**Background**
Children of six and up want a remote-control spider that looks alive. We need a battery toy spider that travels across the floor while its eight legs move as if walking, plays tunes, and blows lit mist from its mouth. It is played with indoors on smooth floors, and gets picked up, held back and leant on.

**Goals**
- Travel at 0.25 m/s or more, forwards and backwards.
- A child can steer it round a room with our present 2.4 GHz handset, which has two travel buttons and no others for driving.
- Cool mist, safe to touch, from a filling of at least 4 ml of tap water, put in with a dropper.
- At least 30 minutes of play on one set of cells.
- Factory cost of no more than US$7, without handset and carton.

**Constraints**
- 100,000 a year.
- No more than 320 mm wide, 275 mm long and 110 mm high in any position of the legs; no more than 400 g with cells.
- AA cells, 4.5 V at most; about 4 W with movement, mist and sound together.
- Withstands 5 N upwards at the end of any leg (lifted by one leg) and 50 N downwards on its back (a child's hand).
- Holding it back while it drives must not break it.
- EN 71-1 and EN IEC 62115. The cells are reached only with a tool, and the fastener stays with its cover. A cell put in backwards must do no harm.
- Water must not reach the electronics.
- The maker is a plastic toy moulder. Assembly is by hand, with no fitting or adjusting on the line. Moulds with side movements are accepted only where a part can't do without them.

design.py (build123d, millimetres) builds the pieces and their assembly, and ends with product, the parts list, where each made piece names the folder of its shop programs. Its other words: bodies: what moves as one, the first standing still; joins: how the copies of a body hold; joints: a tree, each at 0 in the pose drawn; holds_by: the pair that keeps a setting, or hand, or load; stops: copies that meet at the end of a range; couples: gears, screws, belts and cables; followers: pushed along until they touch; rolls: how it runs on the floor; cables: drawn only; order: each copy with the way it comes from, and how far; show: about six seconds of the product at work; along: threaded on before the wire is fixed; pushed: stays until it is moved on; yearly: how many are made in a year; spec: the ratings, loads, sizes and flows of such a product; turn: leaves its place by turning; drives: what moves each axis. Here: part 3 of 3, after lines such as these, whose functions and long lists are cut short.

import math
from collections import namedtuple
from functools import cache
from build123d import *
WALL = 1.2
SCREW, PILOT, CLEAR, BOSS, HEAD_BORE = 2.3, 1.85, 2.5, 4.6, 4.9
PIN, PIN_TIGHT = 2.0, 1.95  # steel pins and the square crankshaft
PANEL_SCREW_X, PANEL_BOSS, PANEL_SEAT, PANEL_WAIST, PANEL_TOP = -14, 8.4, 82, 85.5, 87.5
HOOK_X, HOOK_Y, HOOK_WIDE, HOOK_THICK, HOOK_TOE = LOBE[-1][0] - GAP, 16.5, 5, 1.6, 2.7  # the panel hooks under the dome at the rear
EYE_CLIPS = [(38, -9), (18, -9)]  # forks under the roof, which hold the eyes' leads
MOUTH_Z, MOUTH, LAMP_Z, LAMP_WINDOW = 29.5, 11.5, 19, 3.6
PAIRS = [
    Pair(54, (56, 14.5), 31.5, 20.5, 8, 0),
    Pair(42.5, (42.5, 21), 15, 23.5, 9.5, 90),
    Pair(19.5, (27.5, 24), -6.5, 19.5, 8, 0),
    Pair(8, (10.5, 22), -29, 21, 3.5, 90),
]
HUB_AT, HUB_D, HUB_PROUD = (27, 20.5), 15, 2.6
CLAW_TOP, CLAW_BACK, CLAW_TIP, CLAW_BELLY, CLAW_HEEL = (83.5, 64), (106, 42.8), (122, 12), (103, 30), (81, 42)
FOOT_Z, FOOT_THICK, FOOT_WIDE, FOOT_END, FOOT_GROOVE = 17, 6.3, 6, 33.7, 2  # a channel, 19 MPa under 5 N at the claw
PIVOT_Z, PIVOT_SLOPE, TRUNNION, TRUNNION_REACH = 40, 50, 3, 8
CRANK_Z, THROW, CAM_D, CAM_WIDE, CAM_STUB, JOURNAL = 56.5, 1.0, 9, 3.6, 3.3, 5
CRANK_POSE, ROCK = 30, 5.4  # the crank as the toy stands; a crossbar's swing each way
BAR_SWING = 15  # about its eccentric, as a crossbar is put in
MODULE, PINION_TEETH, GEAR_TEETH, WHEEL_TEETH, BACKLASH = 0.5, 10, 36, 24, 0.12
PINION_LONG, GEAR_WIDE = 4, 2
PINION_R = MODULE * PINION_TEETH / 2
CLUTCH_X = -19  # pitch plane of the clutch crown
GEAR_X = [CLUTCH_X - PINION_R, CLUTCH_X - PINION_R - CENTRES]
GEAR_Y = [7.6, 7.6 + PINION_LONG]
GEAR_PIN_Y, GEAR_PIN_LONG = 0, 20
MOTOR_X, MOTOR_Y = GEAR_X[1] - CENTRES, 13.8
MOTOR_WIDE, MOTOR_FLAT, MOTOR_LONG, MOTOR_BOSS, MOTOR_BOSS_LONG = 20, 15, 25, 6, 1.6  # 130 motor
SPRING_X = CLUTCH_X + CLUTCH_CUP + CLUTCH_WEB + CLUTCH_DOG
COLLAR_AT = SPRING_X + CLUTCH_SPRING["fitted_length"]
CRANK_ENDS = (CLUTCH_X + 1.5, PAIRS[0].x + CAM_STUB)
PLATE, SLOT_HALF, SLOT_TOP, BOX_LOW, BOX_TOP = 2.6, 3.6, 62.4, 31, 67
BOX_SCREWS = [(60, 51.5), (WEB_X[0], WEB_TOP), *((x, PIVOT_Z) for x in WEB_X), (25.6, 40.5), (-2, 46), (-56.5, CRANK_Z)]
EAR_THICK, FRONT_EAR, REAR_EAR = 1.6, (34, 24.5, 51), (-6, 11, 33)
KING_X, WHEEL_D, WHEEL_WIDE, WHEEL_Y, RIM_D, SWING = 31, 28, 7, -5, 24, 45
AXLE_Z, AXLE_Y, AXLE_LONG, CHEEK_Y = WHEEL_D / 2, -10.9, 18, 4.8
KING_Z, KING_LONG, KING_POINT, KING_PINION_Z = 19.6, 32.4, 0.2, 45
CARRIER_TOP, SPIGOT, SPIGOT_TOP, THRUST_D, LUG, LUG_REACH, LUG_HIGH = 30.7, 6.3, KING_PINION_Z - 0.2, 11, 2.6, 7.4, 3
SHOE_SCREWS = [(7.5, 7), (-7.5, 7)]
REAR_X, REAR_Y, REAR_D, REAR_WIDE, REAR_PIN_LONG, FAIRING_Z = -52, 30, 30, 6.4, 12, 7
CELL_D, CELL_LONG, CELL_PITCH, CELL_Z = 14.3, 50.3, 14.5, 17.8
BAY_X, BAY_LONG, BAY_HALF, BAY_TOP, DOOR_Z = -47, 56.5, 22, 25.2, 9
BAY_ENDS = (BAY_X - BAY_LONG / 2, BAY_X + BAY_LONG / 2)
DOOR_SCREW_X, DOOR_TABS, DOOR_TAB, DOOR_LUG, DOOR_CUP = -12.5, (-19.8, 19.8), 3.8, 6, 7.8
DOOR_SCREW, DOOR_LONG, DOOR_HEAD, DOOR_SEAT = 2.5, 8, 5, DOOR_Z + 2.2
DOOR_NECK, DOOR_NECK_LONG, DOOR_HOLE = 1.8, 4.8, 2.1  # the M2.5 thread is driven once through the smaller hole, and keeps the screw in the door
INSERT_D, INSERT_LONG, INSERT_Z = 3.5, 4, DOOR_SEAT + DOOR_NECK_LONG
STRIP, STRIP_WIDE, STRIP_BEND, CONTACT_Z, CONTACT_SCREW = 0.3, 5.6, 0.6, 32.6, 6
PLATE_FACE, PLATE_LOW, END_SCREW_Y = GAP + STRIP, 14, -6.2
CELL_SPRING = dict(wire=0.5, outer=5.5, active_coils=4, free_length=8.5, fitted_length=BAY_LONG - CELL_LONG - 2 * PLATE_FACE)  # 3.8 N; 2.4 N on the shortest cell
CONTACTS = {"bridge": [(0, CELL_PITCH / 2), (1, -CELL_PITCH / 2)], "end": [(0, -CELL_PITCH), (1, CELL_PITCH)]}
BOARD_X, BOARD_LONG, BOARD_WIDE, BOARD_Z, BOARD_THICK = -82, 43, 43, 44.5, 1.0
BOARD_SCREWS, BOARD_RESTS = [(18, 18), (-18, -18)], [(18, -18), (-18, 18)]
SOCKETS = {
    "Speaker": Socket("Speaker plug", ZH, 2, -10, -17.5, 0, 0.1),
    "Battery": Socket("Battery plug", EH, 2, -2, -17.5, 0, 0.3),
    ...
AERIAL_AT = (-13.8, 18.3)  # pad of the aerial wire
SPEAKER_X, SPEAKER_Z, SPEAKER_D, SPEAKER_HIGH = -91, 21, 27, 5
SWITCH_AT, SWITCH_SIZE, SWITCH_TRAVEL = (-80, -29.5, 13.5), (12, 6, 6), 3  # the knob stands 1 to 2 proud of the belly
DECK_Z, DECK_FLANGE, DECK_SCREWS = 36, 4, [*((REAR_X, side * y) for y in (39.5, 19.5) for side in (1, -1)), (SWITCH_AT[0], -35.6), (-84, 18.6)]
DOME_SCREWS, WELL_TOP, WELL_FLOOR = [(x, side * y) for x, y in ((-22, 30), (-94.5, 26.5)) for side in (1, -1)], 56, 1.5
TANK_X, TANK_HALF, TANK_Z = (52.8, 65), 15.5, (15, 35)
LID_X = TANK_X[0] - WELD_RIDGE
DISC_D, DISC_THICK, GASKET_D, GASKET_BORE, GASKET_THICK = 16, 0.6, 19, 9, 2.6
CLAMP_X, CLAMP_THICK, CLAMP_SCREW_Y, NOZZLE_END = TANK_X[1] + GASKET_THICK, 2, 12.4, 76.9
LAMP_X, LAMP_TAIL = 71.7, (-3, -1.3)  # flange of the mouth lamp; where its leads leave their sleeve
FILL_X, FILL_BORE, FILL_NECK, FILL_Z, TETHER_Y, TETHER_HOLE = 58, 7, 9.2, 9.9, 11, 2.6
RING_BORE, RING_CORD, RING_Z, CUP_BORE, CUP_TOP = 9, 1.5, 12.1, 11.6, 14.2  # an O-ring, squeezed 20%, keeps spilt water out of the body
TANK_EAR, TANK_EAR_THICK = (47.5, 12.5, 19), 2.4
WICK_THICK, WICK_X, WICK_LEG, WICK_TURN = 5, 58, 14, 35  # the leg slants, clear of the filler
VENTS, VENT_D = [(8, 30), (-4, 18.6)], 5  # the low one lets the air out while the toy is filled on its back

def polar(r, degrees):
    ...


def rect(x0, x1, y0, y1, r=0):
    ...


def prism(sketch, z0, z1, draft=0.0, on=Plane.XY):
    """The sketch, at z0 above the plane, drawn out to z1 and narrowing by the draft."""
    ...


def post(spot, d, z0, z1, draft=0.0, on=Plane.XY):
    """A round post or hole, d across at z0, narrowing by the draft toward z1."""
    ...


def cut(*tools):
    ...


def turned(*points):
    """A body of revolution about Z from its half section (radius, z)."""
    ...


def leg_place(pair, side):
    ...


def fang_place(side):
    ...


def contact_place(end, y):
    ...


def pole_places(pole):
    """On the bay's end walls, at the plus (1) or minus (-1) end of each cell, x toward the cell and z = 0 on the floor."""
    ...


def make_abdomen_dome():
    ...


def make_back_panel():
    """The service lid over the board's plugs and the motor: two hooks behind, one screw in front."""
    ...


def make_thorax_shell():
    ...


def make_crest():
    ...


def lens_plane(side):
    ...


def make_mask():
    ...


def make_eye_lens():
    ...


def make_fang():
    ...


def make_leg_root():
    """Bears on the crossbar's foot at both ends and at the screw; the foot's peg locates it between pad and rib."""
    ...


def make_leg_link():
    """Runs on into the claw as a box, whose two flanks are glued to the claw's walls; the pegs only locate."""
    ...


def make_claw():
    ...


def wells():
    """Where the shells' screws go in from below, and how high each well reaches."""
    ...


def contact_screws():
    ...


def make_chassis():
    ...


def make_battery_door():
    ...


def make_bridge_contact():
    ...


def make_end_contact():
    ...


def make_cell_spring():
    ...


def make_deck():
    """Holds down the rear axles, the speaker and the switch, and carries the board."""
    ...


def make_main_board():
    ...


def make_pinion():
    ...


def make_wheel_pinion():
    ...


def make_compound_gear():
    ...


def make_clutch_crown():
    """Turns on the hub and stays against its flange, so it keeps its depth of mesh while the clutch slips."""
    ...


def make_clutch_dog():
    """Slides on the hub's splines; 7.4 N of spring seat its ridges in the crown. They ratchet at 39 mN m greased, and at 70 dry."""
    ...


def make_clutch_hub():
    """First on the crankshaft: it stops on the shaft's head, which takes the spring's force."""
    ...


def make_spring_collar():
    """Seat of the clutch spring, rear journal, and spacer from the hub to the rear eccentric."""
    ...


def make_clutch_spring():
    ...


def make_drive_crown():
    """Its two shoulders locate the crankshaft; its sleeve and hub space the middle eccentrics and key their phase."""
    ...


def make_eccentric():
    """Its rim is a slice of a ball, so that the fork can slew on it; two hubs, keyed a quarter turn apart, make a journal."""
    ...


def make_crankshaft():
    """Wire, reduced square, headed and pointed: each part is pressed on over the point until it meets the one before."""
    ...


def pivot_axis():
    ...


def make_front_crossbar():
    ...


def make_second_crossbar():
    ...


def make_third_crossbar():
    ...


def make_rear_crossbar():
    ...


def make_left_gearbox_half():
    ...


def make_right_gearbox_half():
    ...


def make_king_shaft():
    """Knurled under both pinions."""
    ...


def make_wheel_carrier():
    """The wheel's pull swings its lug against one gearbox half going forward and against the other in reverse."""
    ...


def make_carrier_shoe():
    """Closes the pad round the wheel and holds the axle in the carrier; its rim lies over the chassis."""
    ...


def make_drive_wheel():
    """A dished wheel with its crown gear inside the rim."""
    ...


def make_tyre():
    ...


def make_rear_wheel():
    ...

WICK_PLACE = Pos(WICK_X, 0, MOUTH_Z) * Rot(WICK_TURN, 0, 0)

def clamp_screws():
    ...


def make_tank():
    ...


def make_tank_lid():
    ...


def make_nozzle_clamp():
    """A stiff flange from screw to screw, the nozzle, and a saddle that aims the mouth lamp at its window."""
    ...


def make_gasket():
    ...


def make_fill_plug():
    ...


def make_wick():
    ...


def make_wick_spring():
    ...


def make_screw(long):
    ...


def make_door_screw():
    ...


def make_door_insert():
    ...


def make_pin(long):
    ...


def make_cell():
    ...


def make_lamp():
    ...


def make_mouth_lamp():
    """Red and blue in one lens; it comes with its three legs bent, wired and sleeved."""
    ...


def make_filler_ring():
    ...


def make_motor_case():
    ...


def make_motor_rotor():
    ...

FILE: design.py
def make_speaker():
    r = SPEAKER_D / 2
    with BuildPart() as speaker:
        add(turned((0, 0.8), (r - 1.5, 0.5), (r - 1.5, 0), (r, 0), (r, 2.2), (7.5, 2.8), (7.5, SPEAKER_HIGH), (0, SPEAKER_HIGH)))
        add([prism(rect(x - 1, x + 1, -11.5, -9.5), 2, 3) for x in (-2, 2)])
    return speaker.part


def make_switch_body():
    long, wide, high = SWITCH_SIZE
    with BuildPart() as body:
        add([prism(rect(-long / 2, long / 2, -wide / 2, wide / 2), 0, high), *(prism(rect(x - 0.2, x + 0.2, -0.7, 0.7), high, high + 3) for x in (-2.5, 0, 2.5))])
        cut(prism(rect(-1 - SWITCH_TRAVEL / 2, 1 + SWITCH_TRAVEL / 2, -1.05, 1.05), 0, 1), prism(rect(-3.4 - SWITCH_TRAVEL / 2, 3.4 + SWITCH_TRAVEL / 2, -2.05, 2.05), 0.5, 3))
    return body.part


def make_switch_slider():
    with BuildPart() as slider:
        add([prism(rect(-1, 1, -1, 1), -4.5, 1), prism(rect(-3.3, 3.3, -2, 2), 0.55, 2.95)])
    return slider.part


def make_plug(name):
    series, poles = SOCKETS[name].series, SOCKETS[name].poles
    x, y = ((poles - 1) * series.pitch + series.ends) / 2, series.wide / 2
    with BuildPart() as plug:
        add([prism(rect(-x, x, -y, y), 0, series.high), prism(rect(0.1 - x, x - 0.1, 0.65 - y, y - 0.65), series.high, series.mated)])
    return plug.part


def make_atomiser():
    with BuildPart() as disc:
        Cylinder(DISC_D / 2, DISC_THICK)
    return disc.part


def make_vent_membrane():
    with BuildPart() as membrane:
        add(post((0, 0), VENT_D, 0, 0.2))
    return membrane.part


# ---------------------------------------------------------------- where the pieces go
UP, DOWN, LEFT, RIGHT, AHEAD, BACK = [0, 0, 1], [0, 0, -1], [0, 1, 0], [0, -1, 0], [1, 0, 0], [-1, 0, 0]
SIDES = (1, -1)
TO_LEFT, TO_FRONT, FROM_BELOW = Rot(-90, 0, 0), Plane.YZ.location, Rot(180, 0, 0)


def on_crank(x, way, phase=0):
    c, s = polar(1, CRANK_POSE + phase)
    return Plane((x, 0, CRANK_Z), x_dir=(0, s, c), z_dir=(way, 0, 0)).location


def rock(pair):
    """How far its eccentric has turned a crossbar from level, in degrees."""
    up, aside = polar(THROW, CRANK_POSE + pair.phase)
    return -math.degrees(math.atan(aside / polar(CRANK_Z - PIVOT_Z + up, PIVOT_SLOPE)[0]))


def bar_place(pair):
    return Pos(pair.x, 0, PIVOT_Z) * Rot(0, -PIVOT_SLOPE, 0) * Rot(rock(pair), 0, 0) * Rot(0, PIVOT_SLOPE, 0)


def legs():
    return [bar_place(pair) * Pos(-pair.x, 0, -PIVOT_Z) * leg_place(pair, side) for pair in PAIRS for side in SIDES]


def eye_lamp_place(side):
    return lens_plane(side).location * Pos(0, 0, -3.4)


def plug_place(name):
    socket = SOCKETS[name]
    return Pos(BOARD_X + socket.x, socket.y, BOARD_Z + BOARD_THICK) * Rot(0, 0, socket.turn)


MOTOR_PLACE = Pos(MOTOR_X, MOTOR_Y, CRANK_Z) * TO_LEFT
WHEEL_PLACE = Pos(KING_X, WHEEL_Y, AXLE_Z) * TO_LEFT
LAMP_PLACE = Pos(LAMP_X, 0, LAMP_Z) * TO_FRONT
DISC_PLACE = Pos((TANK_X[1] + CLAMP_X) / 2, 0, MOUTH_Z) * TO_FRONT

if __name__ == "__main__":
    assembly = Compound(children=[
        Location() * make_chassis(),  # Chassis-1
        Location() * make_abdomen_dome(),  # Abdomen dome-1
        Location() * make_back_panel(),  # Back panel-1
        Location() * make_thorax_shell(),  # Thorax shell-1
        Location() * make_crest(),  # Crest-1
        Location() * make_mask(),  # Mask-1
        *[lens_plane(side).location * make_eye_lens() for side in SIDES],  # Eye lens
        *[fang_place(side) * make_fang() for side in SIDES],  # Fang
        Location() * make_battery_door(),  # Battery door-1
        Location() * make_deck(),  # Deck-1
        *[place * make_leg_root() for place in legs()],  # Leg root
        *[place * make_leg_link() for place in legs()],  # Leg link
        *[place * make_claw() for place in legs()],  # Claw
        bar_place(PAIRS[0]) * make_front_crossbar(),  # Front crossbar-1
        bar_place(PAIRS[1]) * make_second_crossbar(),  # Second crossbar-1
        bar_place(PAIRS[2]) * make_third_crossbar(),  # Third crossbar-1
        bar_place(PAIRS[3]) * make_rear_crossbar(),  # Rear crossbar-1
        Location() * make_left_gearbox_half(),  # Left gearbox half-1
        Location() * make_right_gearbox_half(),  # Right gearbox half-1
        on_crank(CRANK_ENDS[0], 1) * make_crankshaft(),  # Crankshaft-1
        *[on_crank(pair.x, way, pair.phase) * make_eccentric() for pair, way in zip(PAIRS, (-1, 1, -1, 1))],  # Eccentric
        on_crank(KING_X + PINION_R, -1) * make_drive_crown(),  # Drive crown-1
        on_crank(CLUTCH_X, -1) * make_clutch_crown(),  # Clutch crown-1
        on_crank(CLUTCH_X, -1) * make_clutch_hub(),  # Clutch hub-1
        on_crank(CLUTCH_X, -1) * make_clutch_dog(),  # Clutch dog-1
        on_crank(SPRING_X, 1) * make_clutch_spring(),  # Clutch spring-1
        on_crank(COLLAR_AT, 1) * make_spring_collar(),  # Spring collar-1
        *[Pos(x, y, CRANK_Z) * TO_LEFT * make_compound_gear() for x, y in zip(GEAR_X, GEAR_Y)],  # Compound gear
        *[Pos(x, GEAR_PIN_Y, CRANK_Z) * TO_LEFT * make_pin(GEAR_PIN_LONG) for x in GEAR_X],  # Gear pin
        MOTOR_PLACE * make_motor_case(),  # Motor-1
        MOTOR_PLACE * make_motor_rotor(),  # Motor shaft-1
        Pos(MOTOR_X, GEAR_Y[1] + PINION_LONG, CRANK_Z) * TO_LEFT * make_pinion(),  # Pinion-1
        Pos(KING_X, 0, KING_PINION_Z) * make_pinion(),  # Pinion-2
        Pos(KING_X, 0, KING_Z) * Rot(0, 0, 90) * make_wheel_pinion(),  # Wheel pinion-1
        Pos(KING_X, 0, KING_Z) * make_king_shaft(),  # King shaft-1
        Pos(KING_X, 0, 0) * make_wheel_carrier(),  # Wheel carrier-1
        Pos(KING_X, 0, 0) * make_carrier_shoe(),  # Carrier shoe-1
        Pos(KING_X, AXLE_Y, AXLE_Z) * TO_LEFT * make_pin(AXLE_LONG),  # Wheel axle-1
        WHEEL_PLACE * make_drive_wheel(),  # Drive wheel-1
        WHEEL_PLACE * make_tyre(),  # Tyre-1
        *[Pos(REAR_X, side * REAR_Y, REAR_D / 2) * TO_LEFT * make_rear_wheel() for side in SIDES],  # Rear wheel
        *[Pos(REAR_X, side * REAR_Y - REAR_PIN_LONG / 2, REAR_D / 2) * TO_LEFT * make_pin(REAR_PIN_LONG) for side in SIDES],  # Rear axle
        Location() * make_tank(),  # Tank-1
        Location() * make_tank_lid(),  # Tank lid-1
        Location() * make_nozzle_clamp(),  # Nozzle clamp-1
        DISC_PLACE * make_gasket(),  # Gasket-1
        DISC_PLACE * make_atomiser(),  # Atomiser-1
        WICK_PLACE * Pos(0, WICK_THICK / 2) * Rot(90, 0, 0) * make_wick(),  # Wick-1
        Pos(LID_X, 0, MOUTH_Z) * TO_FRONT * make_wick_spring(),  # Wick spring-1
        Pos(FILL_X, 0, FILL_Z) * make_fill_plug(),  # Fill plug-1
        Pos(FILL_X, 0, RING_Z) * make_filler_ring(),  # Filler ring-1
        *[Pos(LID_X - WALL, *spot) * Rot(0, -90, 0) * make_vent_membrane() for spot in VENTS],  # Vent membrane
        *[contact_place(*spot) * make_bridge_contact() for spot in CONTACTS["bridge"]],  # Bridge contact
        *[contact_place(*spot) * make_end_contact() for spot in CONTACTS["end"]],  # End contact
        *[place * Pos(PLATE_FACE, 0, CELL_Z) * TO_FRONT * make_cell_spring() for place in pole_places(-1)],  # Cell spring
        *[place * Pos(PLATE_FACE + CELL_SPRING["fitted_length"], 0, CELL_Z) * TO_FRONT * make_cell() for place in pole_places(-1)],  # Cell
        Pos(BOARD_X, 0, BOARD_Z) * make_main_board(),  # Main board-1
        plug_place("Speaker") * make_plug("Speaker"),  # Speaker plug-1
        plug_place("Battery") * make_plug("Battery"),  # Battery plug-1
        plug_place("Motor") * make_plug("Motor"),  # Two-pole plug-1
        plug_place("Mist") * make_plug("Mist"),  # Mist plug-1
        plug_place("Mouth") * make_plug("Mouth"),  # Three-pole plug-1
        plug_place("Eyes") * make_plug("Eyes"),  # Eyes plug-1
        Pos(SPEAKER_X, 0, SPEAKER_Z) * make_speaker(),  # Speaker-1
        Pos(SWITCH_AT) * make_switch_body(),  # Switch-1
        Pos(SWITCH_AT) * Pos(SWITCH_TRAVEL / 2, 0) * make_switch_slider(),  # Switch slider-1
        *[eye_lamp_place(side) * make_lamp() for side in SIDES],  # Eye lamp
        LAMP_PLACE * make_mouth_lamp(),  # Mouth lamp-1
        *[Pos(*spot, top - WELL_FLOOR) * FROM_BELOW * make_screw(8) for spot, top in wells()],  # Shell screw
        Pos(PANEL_SCREW_X, 0, PANEL_SEAT + WALL) * make_screw(6),  # Panel screw-1
        Pos(DOOR_SCREW_X, 0, DOOR_SEAT) * FROM_BELOW * make_door_screw(),  # Door screw-1
        Pos(DOOR_SCREW_X, 0, INSERT_Z) * FROM_BELOW * make_door_insert(),  # Door insert-1
        *[Pos(x, PLATE, z) * TO_LEFT * make_screw(8) for x, z in BOX_SCREWS],  # Gearbox screw
        *[Pos(REAR_EAR[0], side * REAR_EAR[1], REAR_EAR[2] + EAR_THICK) * make_screw(8) for side in SIDES],  # Ear screw
        *[Pos(TANK_EAR[0], side * TANK_EAR[1], TANK_EAR[2] + TANK_EAR_THICK) * make_screw(8) for side in SIDES],  # Tank screw
        *[Pos(CLAMP_X + CLAMP_THICK, *spot) * TO_FRONT * make_screw(8) for spot in clamp_screws()],  # Clamp screw

        *[Pos(*spot, DECK_Z + WALL) * make_screw(8) for spot in DECK_SCREWS],  # Deck screw
        *[Pos(BOARD_X + x, y, BOARD_Z + BOARD_THICK) * make_screw(6) for x, y in BOARD_SCREWS],  # Board screw
        *[Pos(x, y, z + STRIP) * make_screw(6) for x, y, z in contact_screws()],  # Contact screw
        *[Pos(KING_X + x, y, AXLE_Z - PIN / 2 - WELL_FLOOR) * FROM_BELOW * make_screw(8) for x, y in SHOE_SCREWS],  # Shoe screw
        *[place * Pos(HUB_AT[0], 0, FOOT_Z) * FROM_BELOW * make_screw(14) for place in legs()],  # Leg screw
    ])


# ---------------------------------------------------------------- leads
def spot_on(place, *point):
    return (place * Pos(*point)).position


def lead(d, colour, *points, leaves=None, arrives=None):
    points = [Vector(p) for p in points]
    ways = [(b - a).normalized() for a, b in zip([points[0], *points], [*points[1:], points[-1]])]
    ways[0], ways[-1] = leaves or ways[0], arrives or ways[-1]
    return {"d": d, "finish": f"{colour} plastic", "through": [["body", [round(v, 2) for v in p], [round(v, 2) for v in w]] for p, w in zip(points, ways)]}


def plug_lead(d, colour, name, pole, *points, arrives=None):
    """A lead that rises from one pole of a plug on the board."""
    series, poles = SOCKETS[name].series, SOCKETS[name].poles
    x = (pole - (poles + 1) / 2) * series.pitch
    return lead(d, colour, spot_on(plug_place(name), x, 0, series.mated), *points, leaves=UP, arrives=arrives)


def loom(lane, y_plug):
    """Over the gearbox's tail, past the motor, through the waist and over the crossbars to the head, on the right."""
    y, z = -1.1 * (lane % 3), 1.1 * (lane // 3)
    return [(-63, y_plug - 5, 61 + z), *((x, y0 + y, z0 + z) for x, y0, z0 in ((-54, -19, 59), (-36, -18, 51), (-16, -12.5, 45), (-2, -10, 44.5), (10, -11.5, 47), (34, -13, 47), (47, -12.5, 48)))]


def lamp_leg(place, side):
    return spot_on(place, side * 1.25, 0, -3.7)


def to_mouth(lane):
    """Down beside the tank and across under the clamp to one of the mouth lamp's three legs."""
    x, y, leg = TANK_X[1] + 0.8 + lane % 2, -16 - lane // 2, spot_on(LAMP_PLACE, 1.3 * (lane - 1), *LAMP_TAIL)
    return [(59, y + 2.5, 49), (x, y, 40), (x, y, 27), (x, y + 4, 18.5 - lane // 2), (x + 1, leg.Y - 4, 16.6 - lane // 2), leg]


def to_eyes(pole):
    """The head's own lead: from its plug back over the gearbox, through the waist and the clips under the roof."""
    up = 0.9 * pole
    return [(-63, 2 * pole, 62 + up), (-56, -16, 65 + up), (-40, -18, 63 + up), (-20, -16, 61 + up), (-9, -12, 57.5 + up), (-1, -8, 56.5 + up), (9, -9, 63 + up), *((x, y, 68 + up) for x, y in reversed(EYE_CLIPS)), (50, -12, 61 + up), (54, -14.5, 52 + up)]


RIGHT_EYE, LEFT_EYE = ([lamp_leg(eye_lamp_place(side), side * pole) for pole in SIDES] for side in (-1, 1))
PLUS_TAG, MINUS_TAG = (spot_on(contact_place(*spot), CONTACT_SCREW, 0, STRIP / 2) for spot in CONTACTS["end"])
SWITCH_LEGS = [Vector(SWITCH_AT) + (x, 0, SWITCH_SIZE[2] + 3) for x in (2.5, 0)]
AERIAL_PAD = Vector(BOARD_X, 0, BOARD_Z + BOARD_THICK) + AERIAL_AT
MOTOR_TAGS = [spot_on(MOTOR_PLACE, 0, y, -MOTOR_LONG - 3) for y in (7, -7)]


# ---------------------------------------------------------------- product
def copies(name, count, first=1):
    return [f"{name}-{i}" for i in range(first, first + count)]


def made(name, material, finish):
    return {name: {"folder": name.lower().replace(" ", "_"), "material": material, "finish": finish}}


def hinge(name, at, axis, on="body", **more):
    return {"name": name, "type": "hinge", "on": on, "moves": name, "at": list(at), "axis": list(axis), **more}


def put(names, way=None, travel=30):
    step = {"put": [names] if isinstance(names, str) else names}
    return {**step, "from": list(way), "travel": travel} if way else step


def swing_in(bar, pair):
    up, aside = polar(THROW, CRANK_POSE + pair.phase)
    return {"put": [bar], "turn": {"at": [pair.x, aside, CRANK_Z + up], "axis": AHEAD, "angle": BAR_SWING}, "path": [[0, *polar(12, BAR_SWING - 90)], [0, 0, -40]]}


def group(name, *steps):
    return {"group": name, "steps": list(steps)}


WHITE, GREY, DARK, NATURAL, POM = "white plastic", "#7b8187 plastic", "#2c343f plastic", "#ece8dc plastic", "acetal (POM)"
BARS = ["Front crossbar", "Second crossbar", "Third crossbar", "Rear crossbar"]
LEG_PAIRS = ["front legs", "second legs", "third legs", "rear legs"]
STAGE = GEAR_TEETH / PINION_TEETH
SCREWS = {"Shell": 8, "Panel": 6, "Gearbox": 8, "Ear": 8, "Tank": 8, "Clamp": 8, "Deck": 8, "Board": 6, "Contact": 6, "Shoe": 8, "Leg": 14}
PINS = {"Gear pin": GEAR_PIN_LONG, "Wheel axle": AXLE_LONG, "Rear axle": REAR_PIN_LONG}
PLUGS = [f"{socket.piece}-1" for socket in SOCKETS.values()]
SPRUNG_PLATES = list(zip(copies("Cell spring", 3), ("Bridge contact-2", "Bridge contact-1", "End contact-2")))
MOTOR_NAME, SWITCH_NAME = "130 brushed motor with knurled shaft, 4.5 V 2 W, 8000 rpm at 1 mN m", "slide switch SPDT 6 V 2 A"

product = {
    "name": "Remote-control mist spider",
    "yearly": 100000,
    "pieces": {
        **{key: piece for name in ("Chassis", "Abdomen dome", "Thorax shell", "Crest", "Fang", "Battery door", "Carrier shoe", "Deck", "Tank", "Tank lid") for key, piece in made(name, "ABS", WHITE).items()},
        **{key: piece for name in ("Back panel", "Mask", "Nozzle clamp") for key, piece in made(name, "ABS", GREY).items()},
        **{key: piece for name in ("Leg root", "Claw", "Left gearbox half", "Right gearbox half") for key, piece in made(name, "ABS", DARK).items()},
        **{key: piece for name in ("Wheel carrier", "Drive wheel") for key, piece in made(name, POM, DARK).items()},
        **{key: piece for name in (*BARS, "Clutch dog") for key, piece in made(name, "PA6", DARK).items()},
        **{key: piece for name in ("Pinion", "Wheel pinion", "Compound gear", "Clutch crown", "Clutch hub", "Spring collar", "Drive crown", "Eccentric") for key, piece in made(name, POM, NATURAL).items()},
        **made("Rear wheel", "PP", NATURAL),
        **made("Leg link", "ABS", "#c4c5c8 plastic"),
        **made("Eye lens", "PC", "#a01820 clear plastic"),
        **made("Tyre", "TPE", "black rubber"),
        **made("Gasket", "silicone", "white rubber"),
        **made("Fill plug", "silicone", "white rubber"),
        **made("Wick", "felt", "white felt"),
        **made("Crankshaft", "stainless steel 304", "stainless steel"),
        **made("King shaft", "stainless steel 304", "stainless steel"),
        **made("Clutch spring", "spring steel", "steel"),
        **made("Wick spring", "stainless steel 304", "stainless steel"),
        **made("Cell spring", "spring steel", "nickel"),
        **made("Bridge contact", "steel DC01", "nickel"),
        **made("End contact", "steel DC01", "nickel"),
        **made("Main board", "FR4", "green plastic"),
        **{f"{name} screw": {"bought": f"TAPPING {SCREW}x{long}"} for name, long in SCREWS.items()},
        **{name: {"bought": f"ISO2338 2x{long}"} for name, long in PINS.items()},
        "Cell": {"bought": "CELL AA", "grams": 16},  # NiMH, 700 mAh
        "Eye lamp": {"bought": "LED 3", "finish": "red plastic"},
        "Mouth lamp": {"bought": "two-colour LED lamp 3 mm, red and blue, common anode, with leads, 20 mA", "finish": "#7a4fd0 plastic", "grams": 0.2},
        "Door screw": {
            "bought": "captive pan head screw M2.5x8 with a reduced shank", "finish": "zinc steel", "material": "steel", "grams": 0.5,
            "threads": [{"male": True, "d": DOOR_SCREW, "pitch": 0.45, "from": [0, 0, -DOOR_NECK_LONG], "to": [0, 0, -DOOR_LONG]}],
        },
        "Door insert": {"bought": f"INSERT M{DOOR_SCREW}x{INSERT_LONG}"},
        "Filler ring": {"bought": f"ORING {RING_BORE}x{RING_CORD}"},
        "Motor": {"bought": MOTOR_NAME, "finish": "zinc steel", "material": "steel", "grams": 16},
        "Motor shaft": {"bought": MOTOR_NAME, "finish": "steel", "material": "steel", "grams": 0.8},
        "Speaker": {"bought": "speaker 27 mm 8 ohm 0.5 W", "finish": "black plastic", "grams": 4},
        "Switch": {"bought": SWITCH_NAME, "finish": "steel", "grams": 0.8},
        "Switch slider": {"bought": SWITCH_NAME, "finish": "black plastic", "grams": 0.1},
        "Atomiser": {"bought": "piezo mesh atomiser disc 16 mm 110 kHz 1.5 W", "finish": "stainless steel", "material": "stainless steel 316", "grams": 0.8},
        "Vent membrane": {"bought": "self-adhesive water-repellent polyester vent 5 mm", "finish": "white plastic", "material": "PET", "grams": 0.01},
        **{s.piece: {"bought": f"{s.series.name} connector, {s.poles} poles, {s.series.amps} A", "finish": NATURAL, "material": "PA6", "grams": s.grams} for s in SOCKETS.values()},
    },
    "bodies": {
        "body": ["Chassis-1"],
        "crank": ["Crankshaft-1", *copies("Eccentric", 4), "Drive crown-1", "Clutch crown-1", "Clutch hub-1", "Clutch dog-1", "Clutch spring-1", "Spring collar-1"],  # the clutch crown slips under overload
        "slow gear": ["Compound gear-1"],
        "fast gear": ["Compound gear-2"],
        "rotor": ["Motor shaft-1", "Pinion-1"],
        "king shaft": ["King shaft-1", "Pinion-2", "Wheel pinion-1"],
        "carrier": ["Wheel carrier-1", "Carrier shoe-1", "Wheel axle-1", *copies("Shoe screw", 2)],
        "wheel": ["Drive wheel-1", "Tyre-1"],
        "left wheel": ["Rear wheel-1"],
        "right wheel": ["Rear wheel-2"],
        "switch": ["Switch slider-1"],
        **{name: [f"{bar}-1", *(copy for piece in ("Leg root", "Leg link", "Claw", "Leg screw") for copy in copies(piece, 2, 2 * i + 1))] for i, (name, bar) in enumerate(zip(LEG_PAIRS, BARS))},
    },
    "joins": [
        *([f"Leg link-{i}", f"{end}-{i}", "glue"] for i in range(1, 9) for end in ("Leg root", "Claw")),
        # The square carries the torque; the stack is pressed shut against the shaft's head, and its 43 mm of press seats hold the clutch spring's 7.4 N
        *([copy, "Crankshaft-1", "press"] for copy in (*copies("Eccentric", 4), "Drive crown-1", "Clutch hub-1", "Spring collar-1")),
        *([f"Eye lens-{i}", other, "glue"] for i in (1, 2) for other in ("Mask-1", f"Eye lamp-{i}")),
        ["Mouth lamp-1", "Nozzle clamp-1", "glue"], ["Door insert-1", "Chassis-1", "press"],
        *([spring, plate, "solder"] for spring, plate in SPRUNG_PLATES),
        *([plug, "Main board-1", "solder"] for plug in PLUGS),  # each is a soldered socket with its plug, which pulls out
        ["Pinion-1", "Motor shaft-1", "press"], ["Pinion-2", "King shaft-1", "press"], ["Wheel pinion-1", "King shaft-1", "press"],
        ["Tyre-1", "Drive wheel-1", "press"],
        ["Mask-1", "Thorax shell-1", "glue"], ["Crest-1", "Thorax shell-1", "glue"],
        ["Tank lid-1", "Tank-1", "weld"],  # ultrasonic
        *([vent, "Tank lid-1", "glue"] for vent in copies("Vent membrane", 2)), ["Fill plug-1", "Tank-1", "press"], ["Fill plug-1", "Chassis-1", "snap"],
    ],
    "joints": [
        hinge("crank", (0, 0, CRANK_Z), AHEAD),
        hinge("slow gear", (GEAR_X[0], GEAR_Y[0], CRANK_Z), LEFT),
        hinge("fast gear", (GEAR_X[1], GEAR_Y[1], CRANK_Z), LEFT),
        hinge("rotor", (MOTOR_X, MOTOR_Y, CRANK_Z), LEFT),
        hinge("king shaft", (KING_X, 0, PIVOT_Z), UP),
        hinge("carrier", (KING_X, 0, CARRIER_TOP), UP, range=[-SWING, 0], holds_by="load"),  # the drive's torque moves it, and holds it straight while the motor is ramped down
        hinge("wheel", (KING_X, WHEEL_Y, AXLE_Z), LEFT, on="carrier"),
        hinge("left wheel", (REAR_X, REAR_Y, REAR_D / 2), LEFT),
        hinge("right wheel", (REAR_X, -REAR_Y, REAR_D / 2), LEFT),
        *(hinge(name, (pair.x, 0, PIVOT_Z), pivot_axis(), range=[round(end - rock(pair), 1) for end in (-ROCK, ROCK)]) for name, pair in zip(LEG_PAIRS, PAIRS)),
        {"name": "switch", "type": "slide", "on": "body", "moves": "switch", "at": list(SWITCH_AT), "axis": AHEAD, "range": [-SWITCH_TRAVEL, 0], "holds_by": ["Switch slider-1", "Switch-1"]},  # its own detent
    ],
    "stops": [
        {"joint": "carrier", "at": 0, "between": ["Wheel carrier-1", "Right gearbox half-1"]},
        {"joint": "carrier", "at": -SWING, "between": ["Wheel carrier-1", "Left gearbox half-1"]},
        *({"joint": "switch", "at": end, "between": ["Switch slider-1", "Switch-1"]} for end in (-SWITCH_TRAVEL, 0)),
    ],
    "couples": [
        {"follows": "slow gear", "drive": "crank", "ratio": -STAGE, "between": ["Compound gear-1", "Clutch crown-1"]},
        {"follows": "fast gear", "drive": "slow gear", "ratio": -STAGE, "between": ["Compound gear-2", "Compound gear-1"]},
        {"follows": "rotor", "drive": "fast gear", "ratio": -STAGE, "between": ["Pinion-1", "Compound gear-2"]},
        {"follows": "king shaft", "drive": "crank", "ratio": STAGE, "between": ["Pinion-2", "Drive crown-1"]},
        {"follows": "wheel", "drive": "king shaft", "ratio": PINION_TEETH / WHEEL_TEETH, "between": ["Drive wheel-1", "Wheel pinion-1"]},  # it also rolls round the pinion as the carrier swings
    ],
    "followers": [{"joint": name, "between": [f"{bar}-1", f"Eccentric-{i}"], "pushed": True} for i, (name, bar) in enumerate(zip(LEG_PAIRS, BARS), 1)],
    # One motor drives legs and wheel: 1 mN m at 8000 rpm through three stages of 90%; the slip clutch limits the peak, which is highest when it has run dry. Gears and bearings are greased.
    "drives": [{"joint": "crank", "by": ["Motor-1", "Motor shaft-1"], "rated": 0.033, "peak": 0.07, "speed": 1030}],
    "rolls": {"along": AHEAD, "wheels": [["wheel", "Tyre-1"], ["left wheel", "Rear wheel-1"], ["right wheel", "Rear wheel-2"]], "driven_by": "wheel"},
    # Rails. Battery: three AA cells, 3.6 to 4.5 V, 1 A in use and 2 A as the motor starts, through the slide switch (which stops everything) and the board's resettable fuse.
    # 3.3 V, 0.15 A, from the board's regulator: controller, sound memory and 2.4 GHz receiver.
    # Motor: MOSFET bridge on the battery rail, 0.4 A running, 1.5 A stalled, 26 AWG from the Motor plug; it is ramped down, more slowly than the toy coasts.
    # Speaker: one MOSFET, 0.25 A, Speaker plug. Atomiser: MOSFET and step-up stage on the battery rail, 0.3 A, Mist plug; a shunt lets the controller tune it to the disc.
    # Lamps: three MOSFETs on the battery rail, about 10 mA a colour, 30 AWG from the Mouth plug and the Eyes plug, which frees the head.
    "cables": [
        lead(1.1, "red", PLUS_TAG, (-73.5, -17, 34.5), (-77, -24, 31), SWITCH_LEGS[0], leaves=[-0.7, -0.3, 0.6]),
        plug_lead(1.1, "red", "Battery", 1, (-84.5, -23.5, 59.5), (-82, -29.5, 52), (-80, -29, 40), (-80, -29, 31), SWITCH_LEGS[1]),
        plug_lead(1.1, "black", "Battery", 2, (-80.5, -23.5, 60.5), (-73.5, -28, 53), (-67, -26, 40), (-62, -24, 32), (-58, -16, 30), (-48, -6, 30), (-38, 8, 31), (-31, 14, 34.5), MINUS_TAG),
        *(plug_lead(1.1, colour, "Motor", pole, (-72 + pole, -21, 59 + 2 * pole), (-57, -24, tag.Z + 2), tag + (-4, -6, 0), tag) for pole, colour, tag in zip((1, 2), ("red", "black"), MOTOR_TAGS)),
        *(plug_lead(0.8, "yellow", "Speaker", pole, (-92 + 2 * pole, -22.5, 59), (-86 + pole, -26, 51), (-83 + pole, -23.5, 37), (-87 + pole, -18.5, 29.5), (SPEAKER_X + x, -10.5, SPEAKER_Z + 3)) for pole, x in ((1, -2), (2, 2))),
        *(plug_lead(0.8, colour, "Mist", pole, *loom(lane, 2 * pole - 11), (59, -11, 49.5 + lane / 3), (66, y - 3, 46), (66.9, y, 41), (66.9, y, MOUTH_Z + 7.3)) for pole, lane, colour, y in ((1, 0, "red", -0.5), (2, 3, "black", 0.5))),
        *(plug_lead(0.8, colour, "Mouth", pole, *loom(lane, 2 * pole - 3), *to_mouth(pole - 1)) for pole, lane, colour in ((1, 1, "orange"), (2, 2, "red"), (3, 4, "blue"))),
        *(plug_lead(0.8, colour, "Eyes", pole, *to_eyes(pole), leg) for pole, colour, leg in zip((1, 2), ("green", "red"), RIGHT_EYE)),
        *(lead(0.8, colour, right, (62.5 + i, -11, 51), (65.5 + i, 0, 52), (62.5 + i, 11, 51), left) for i, (colour, right, left) in enumerate(zip(("green", "red"), RIGHT_EYE, LEFT_EYE))),
        lead(0.8, "white", AERIAL_PAD, AERIAL_PAD + (3, -2, 15), AERIAL_PAD + (11, -6, 28), leaves=UP),  # quarter-wave aerial, open at its end
    ],
    "order": [
        group(
            "crank",
            put("Crankshaft-1"), *(put(copy, AHEAD, 85) for copy in ("Clutch hub-1", "Clutch crown-1", "Clutch dog-1", "Clutch spring-1", "Spring collar-1")),
            *(put(copy, AHEAD, 65) for copy in ("Eccentric-4", "Eccentric-3", "Drive crown-1", "Eccentric-2", "Eccentric-1")),
        ),
        group("wheel", put("Drive wheel-1"), put("Tyre-1", LEFT, 15), put("Wheel axle-1", LEFT, 20)),
        group("king shaft", put("King shaft-1"), put("Wheel pinion-1", DOWN, 10), put("@wheel", RIGHT, 20)),
        group("carrier", put("Wheel carrier-1"), put("@king shaft", DOWN, 45), put("Pinion-2", UP, 10), put("Carrier shoe-1", DOWN, 20), put(copies("Shoe screw", 2), DOWN, 20)),
        group("motor", put(["Motor-1", "Motor shaft-1"]), put("Pinion-1", LEFT, 10)),
        group(  # the right half lies on its back, and takes one part at a time; each crossbar is hooked on its eccentric and swung down into its seats
            "gearbox",
            put("Right gearbox half-1"), put(copies("Gear pin", 2), LEFT), put("@crank", LEFT), *(swing_in(f"{bar}-1", pair) for bar, pair in list(zip(BARS, PAIRS))[::-1]),
            put("@motor", LEFT, 45), put("Compound gear-1", LEFT), put("Compound gear-2", LEFT), put("Left gearbox half-1", LEFT, 60), put(copies("Gearbox screw", len(BOX_SCREWS)), LEFT),
        ),
        group("disc", put("Gasket-1"), put("Atomiser-1", AHEAD, 10)),
        group(
            "mist unit",
            put("Tank-1"), put("Wick-1", BACK, 20), put("Wick spring-1", BACK, 20), put("Tank lid-1", BACK, 15), put(copies("Vent membrane", 2), BACK, 10), put("@disc", AHEAD, 10),
            put("Nozzle clamp-1", AHEAD, 15), put(copies("Clamp screw", 2), AHEAD, 20), put("Mouth lamp-1", DOWN, 15), put("Filler ring-1", DOWN, 10),
        ),
        group("board", put("Main board-1"), put(PLUGS, UP, 10)),
        *(group(f"contact {i}", put(plate), put(spring, Plane(place).x_dir, 12)) for i, ((spring, plate), place) in enumerate(zip(SPRUNG_PLATES, pole_places(-1)), 1)),
        *(group(f"rear wheel {i}", put(f"Rear wheel-{i}"), put(f"Rear axle-{i}", LEFT, 15)) for i in (1, 2)),
        *(group(f"eye {i}", put(f"Eye lens-{i}"), put(f"Eye lamp-{i}", -lens_plane(side).z_dir, 10)) for i, side in enumerate(SIDES, 1)),
        group("head", put("Thorax shell-1"), put("Mask-1", AHEAD, 40), put("Crest-1", UP, 15), *(put(f"@eye {i}", lens_plane(side).z_dir, 15) for i, side in enumerate(SIDES, 1))),
        *(group(f"leg {i}", put(f"Leg link-{i}"), put([f"Leg root-{i}", f"Claw-{i}"], Plane(place).z_dir, 60)) for i, place in enumerate(legs(), 1)),
        put("Chassis-1"), put("Door insert-1", DOWN, 15),  # leads are soldered and plugged as their parts go in
        *(put(f"@contact {i}", UP, 45) for i in (1, 2, 3)), put("End contact-1", UP, 45), put(copies("Contact screw", 4), UP),
        put("Speaker-1", UP, 40), put(["Switch-1", "Switch slider-1"], UP, 45), put("@rear wheel 1", UP, 55), put("@rear wheel 2", UP, 55),
        put("Deck-1", UP, 45), put(copies("Deck screw", len(DECK_SCREWS)), UP), put("@board", UP), put(copies("Board screw", 2), UP),
        put(copies("Fang", 2), UP, 40), put("@carrier", UP, 60), put("@mist unit", UP, 50), put(copies("Tank screw", 2), UP, 45),
        put("@gearbox", UP, 60), put(copies("Ear screw", 2), UP, 45),
        put("@head", UP, 70), put("Abdomen dome-1", UP, 60), put(copies("Shell screw", 6), DOWN, 60),  # the head's lead trails from the waist, and is plugged before the dome goes on
        {"put": ["Back panel-1"], "turn": {"at": [HOOK_X, 0, 80.5], "axis": RIGHT, "angle": 6}, "path": [[2.8, 0, 2.8], [0, 0, 25]]}, put("Panel screw-1", UP, 15),
        *(step for i, place in enumerate(legs(), 1) for step in (put(f"@leg {i}", Plane(place).z_dir, 80), put(f"Leg screw-{i}", -Plane(place).z_dir, 18))),
        *(put(cell, DOWN) for cell in copies("Cell", 3)), put("Fill plug-1", DOWN, 15),  # each cell minus end first
        {"put": ["Battery door-1"], "turn": {"at": [BAY_ENDS[0] - WALL, 0, DOOR_Z + WALL], "axis": LEFT, "angle": 8}, "path": [[2.6, 0, -0.3], [0, 0, -20]]},
        put("Door screw-1", DOWN, 20),
    ],
    "show": [
        {"light": True, "seconds": 0.5},
        {"move": {"crank": 900}, "seconds": 3, "steady": True},
        {"move": {"carrier": -SWING}, "seconds": 0.6},  # it swings as the motor starts to reverse
        {"move": {"crank": 540}, "seconds": 1.4, "steady": True},
        {"move": {"carrier": 0}, "seconds": 0.5},
    ],
    "spec": {
        "size": [240, 290, 95], "grams": 300, "volts": 4.5,
        "watts": 4,  # motor, mist and sound together; the board's program turns sound and mist down to keep to it
        # Estimates: lifted by one claw, and leant on by a child's hand. From about 2 N the leg's foot bears on the edge of its window
        "loads": [
            {"on": "Claw-5", "newtons": 5, "way": UP, "at": [round(v, 1) for v in spot_on(legs()[4], CLAW_TIP[0] - 2, 0, CLAW_TIP[1])]},
            {"on": "Abdomen dome-1", "newtons": 50, "way": DOWN},
        ],
    },
}
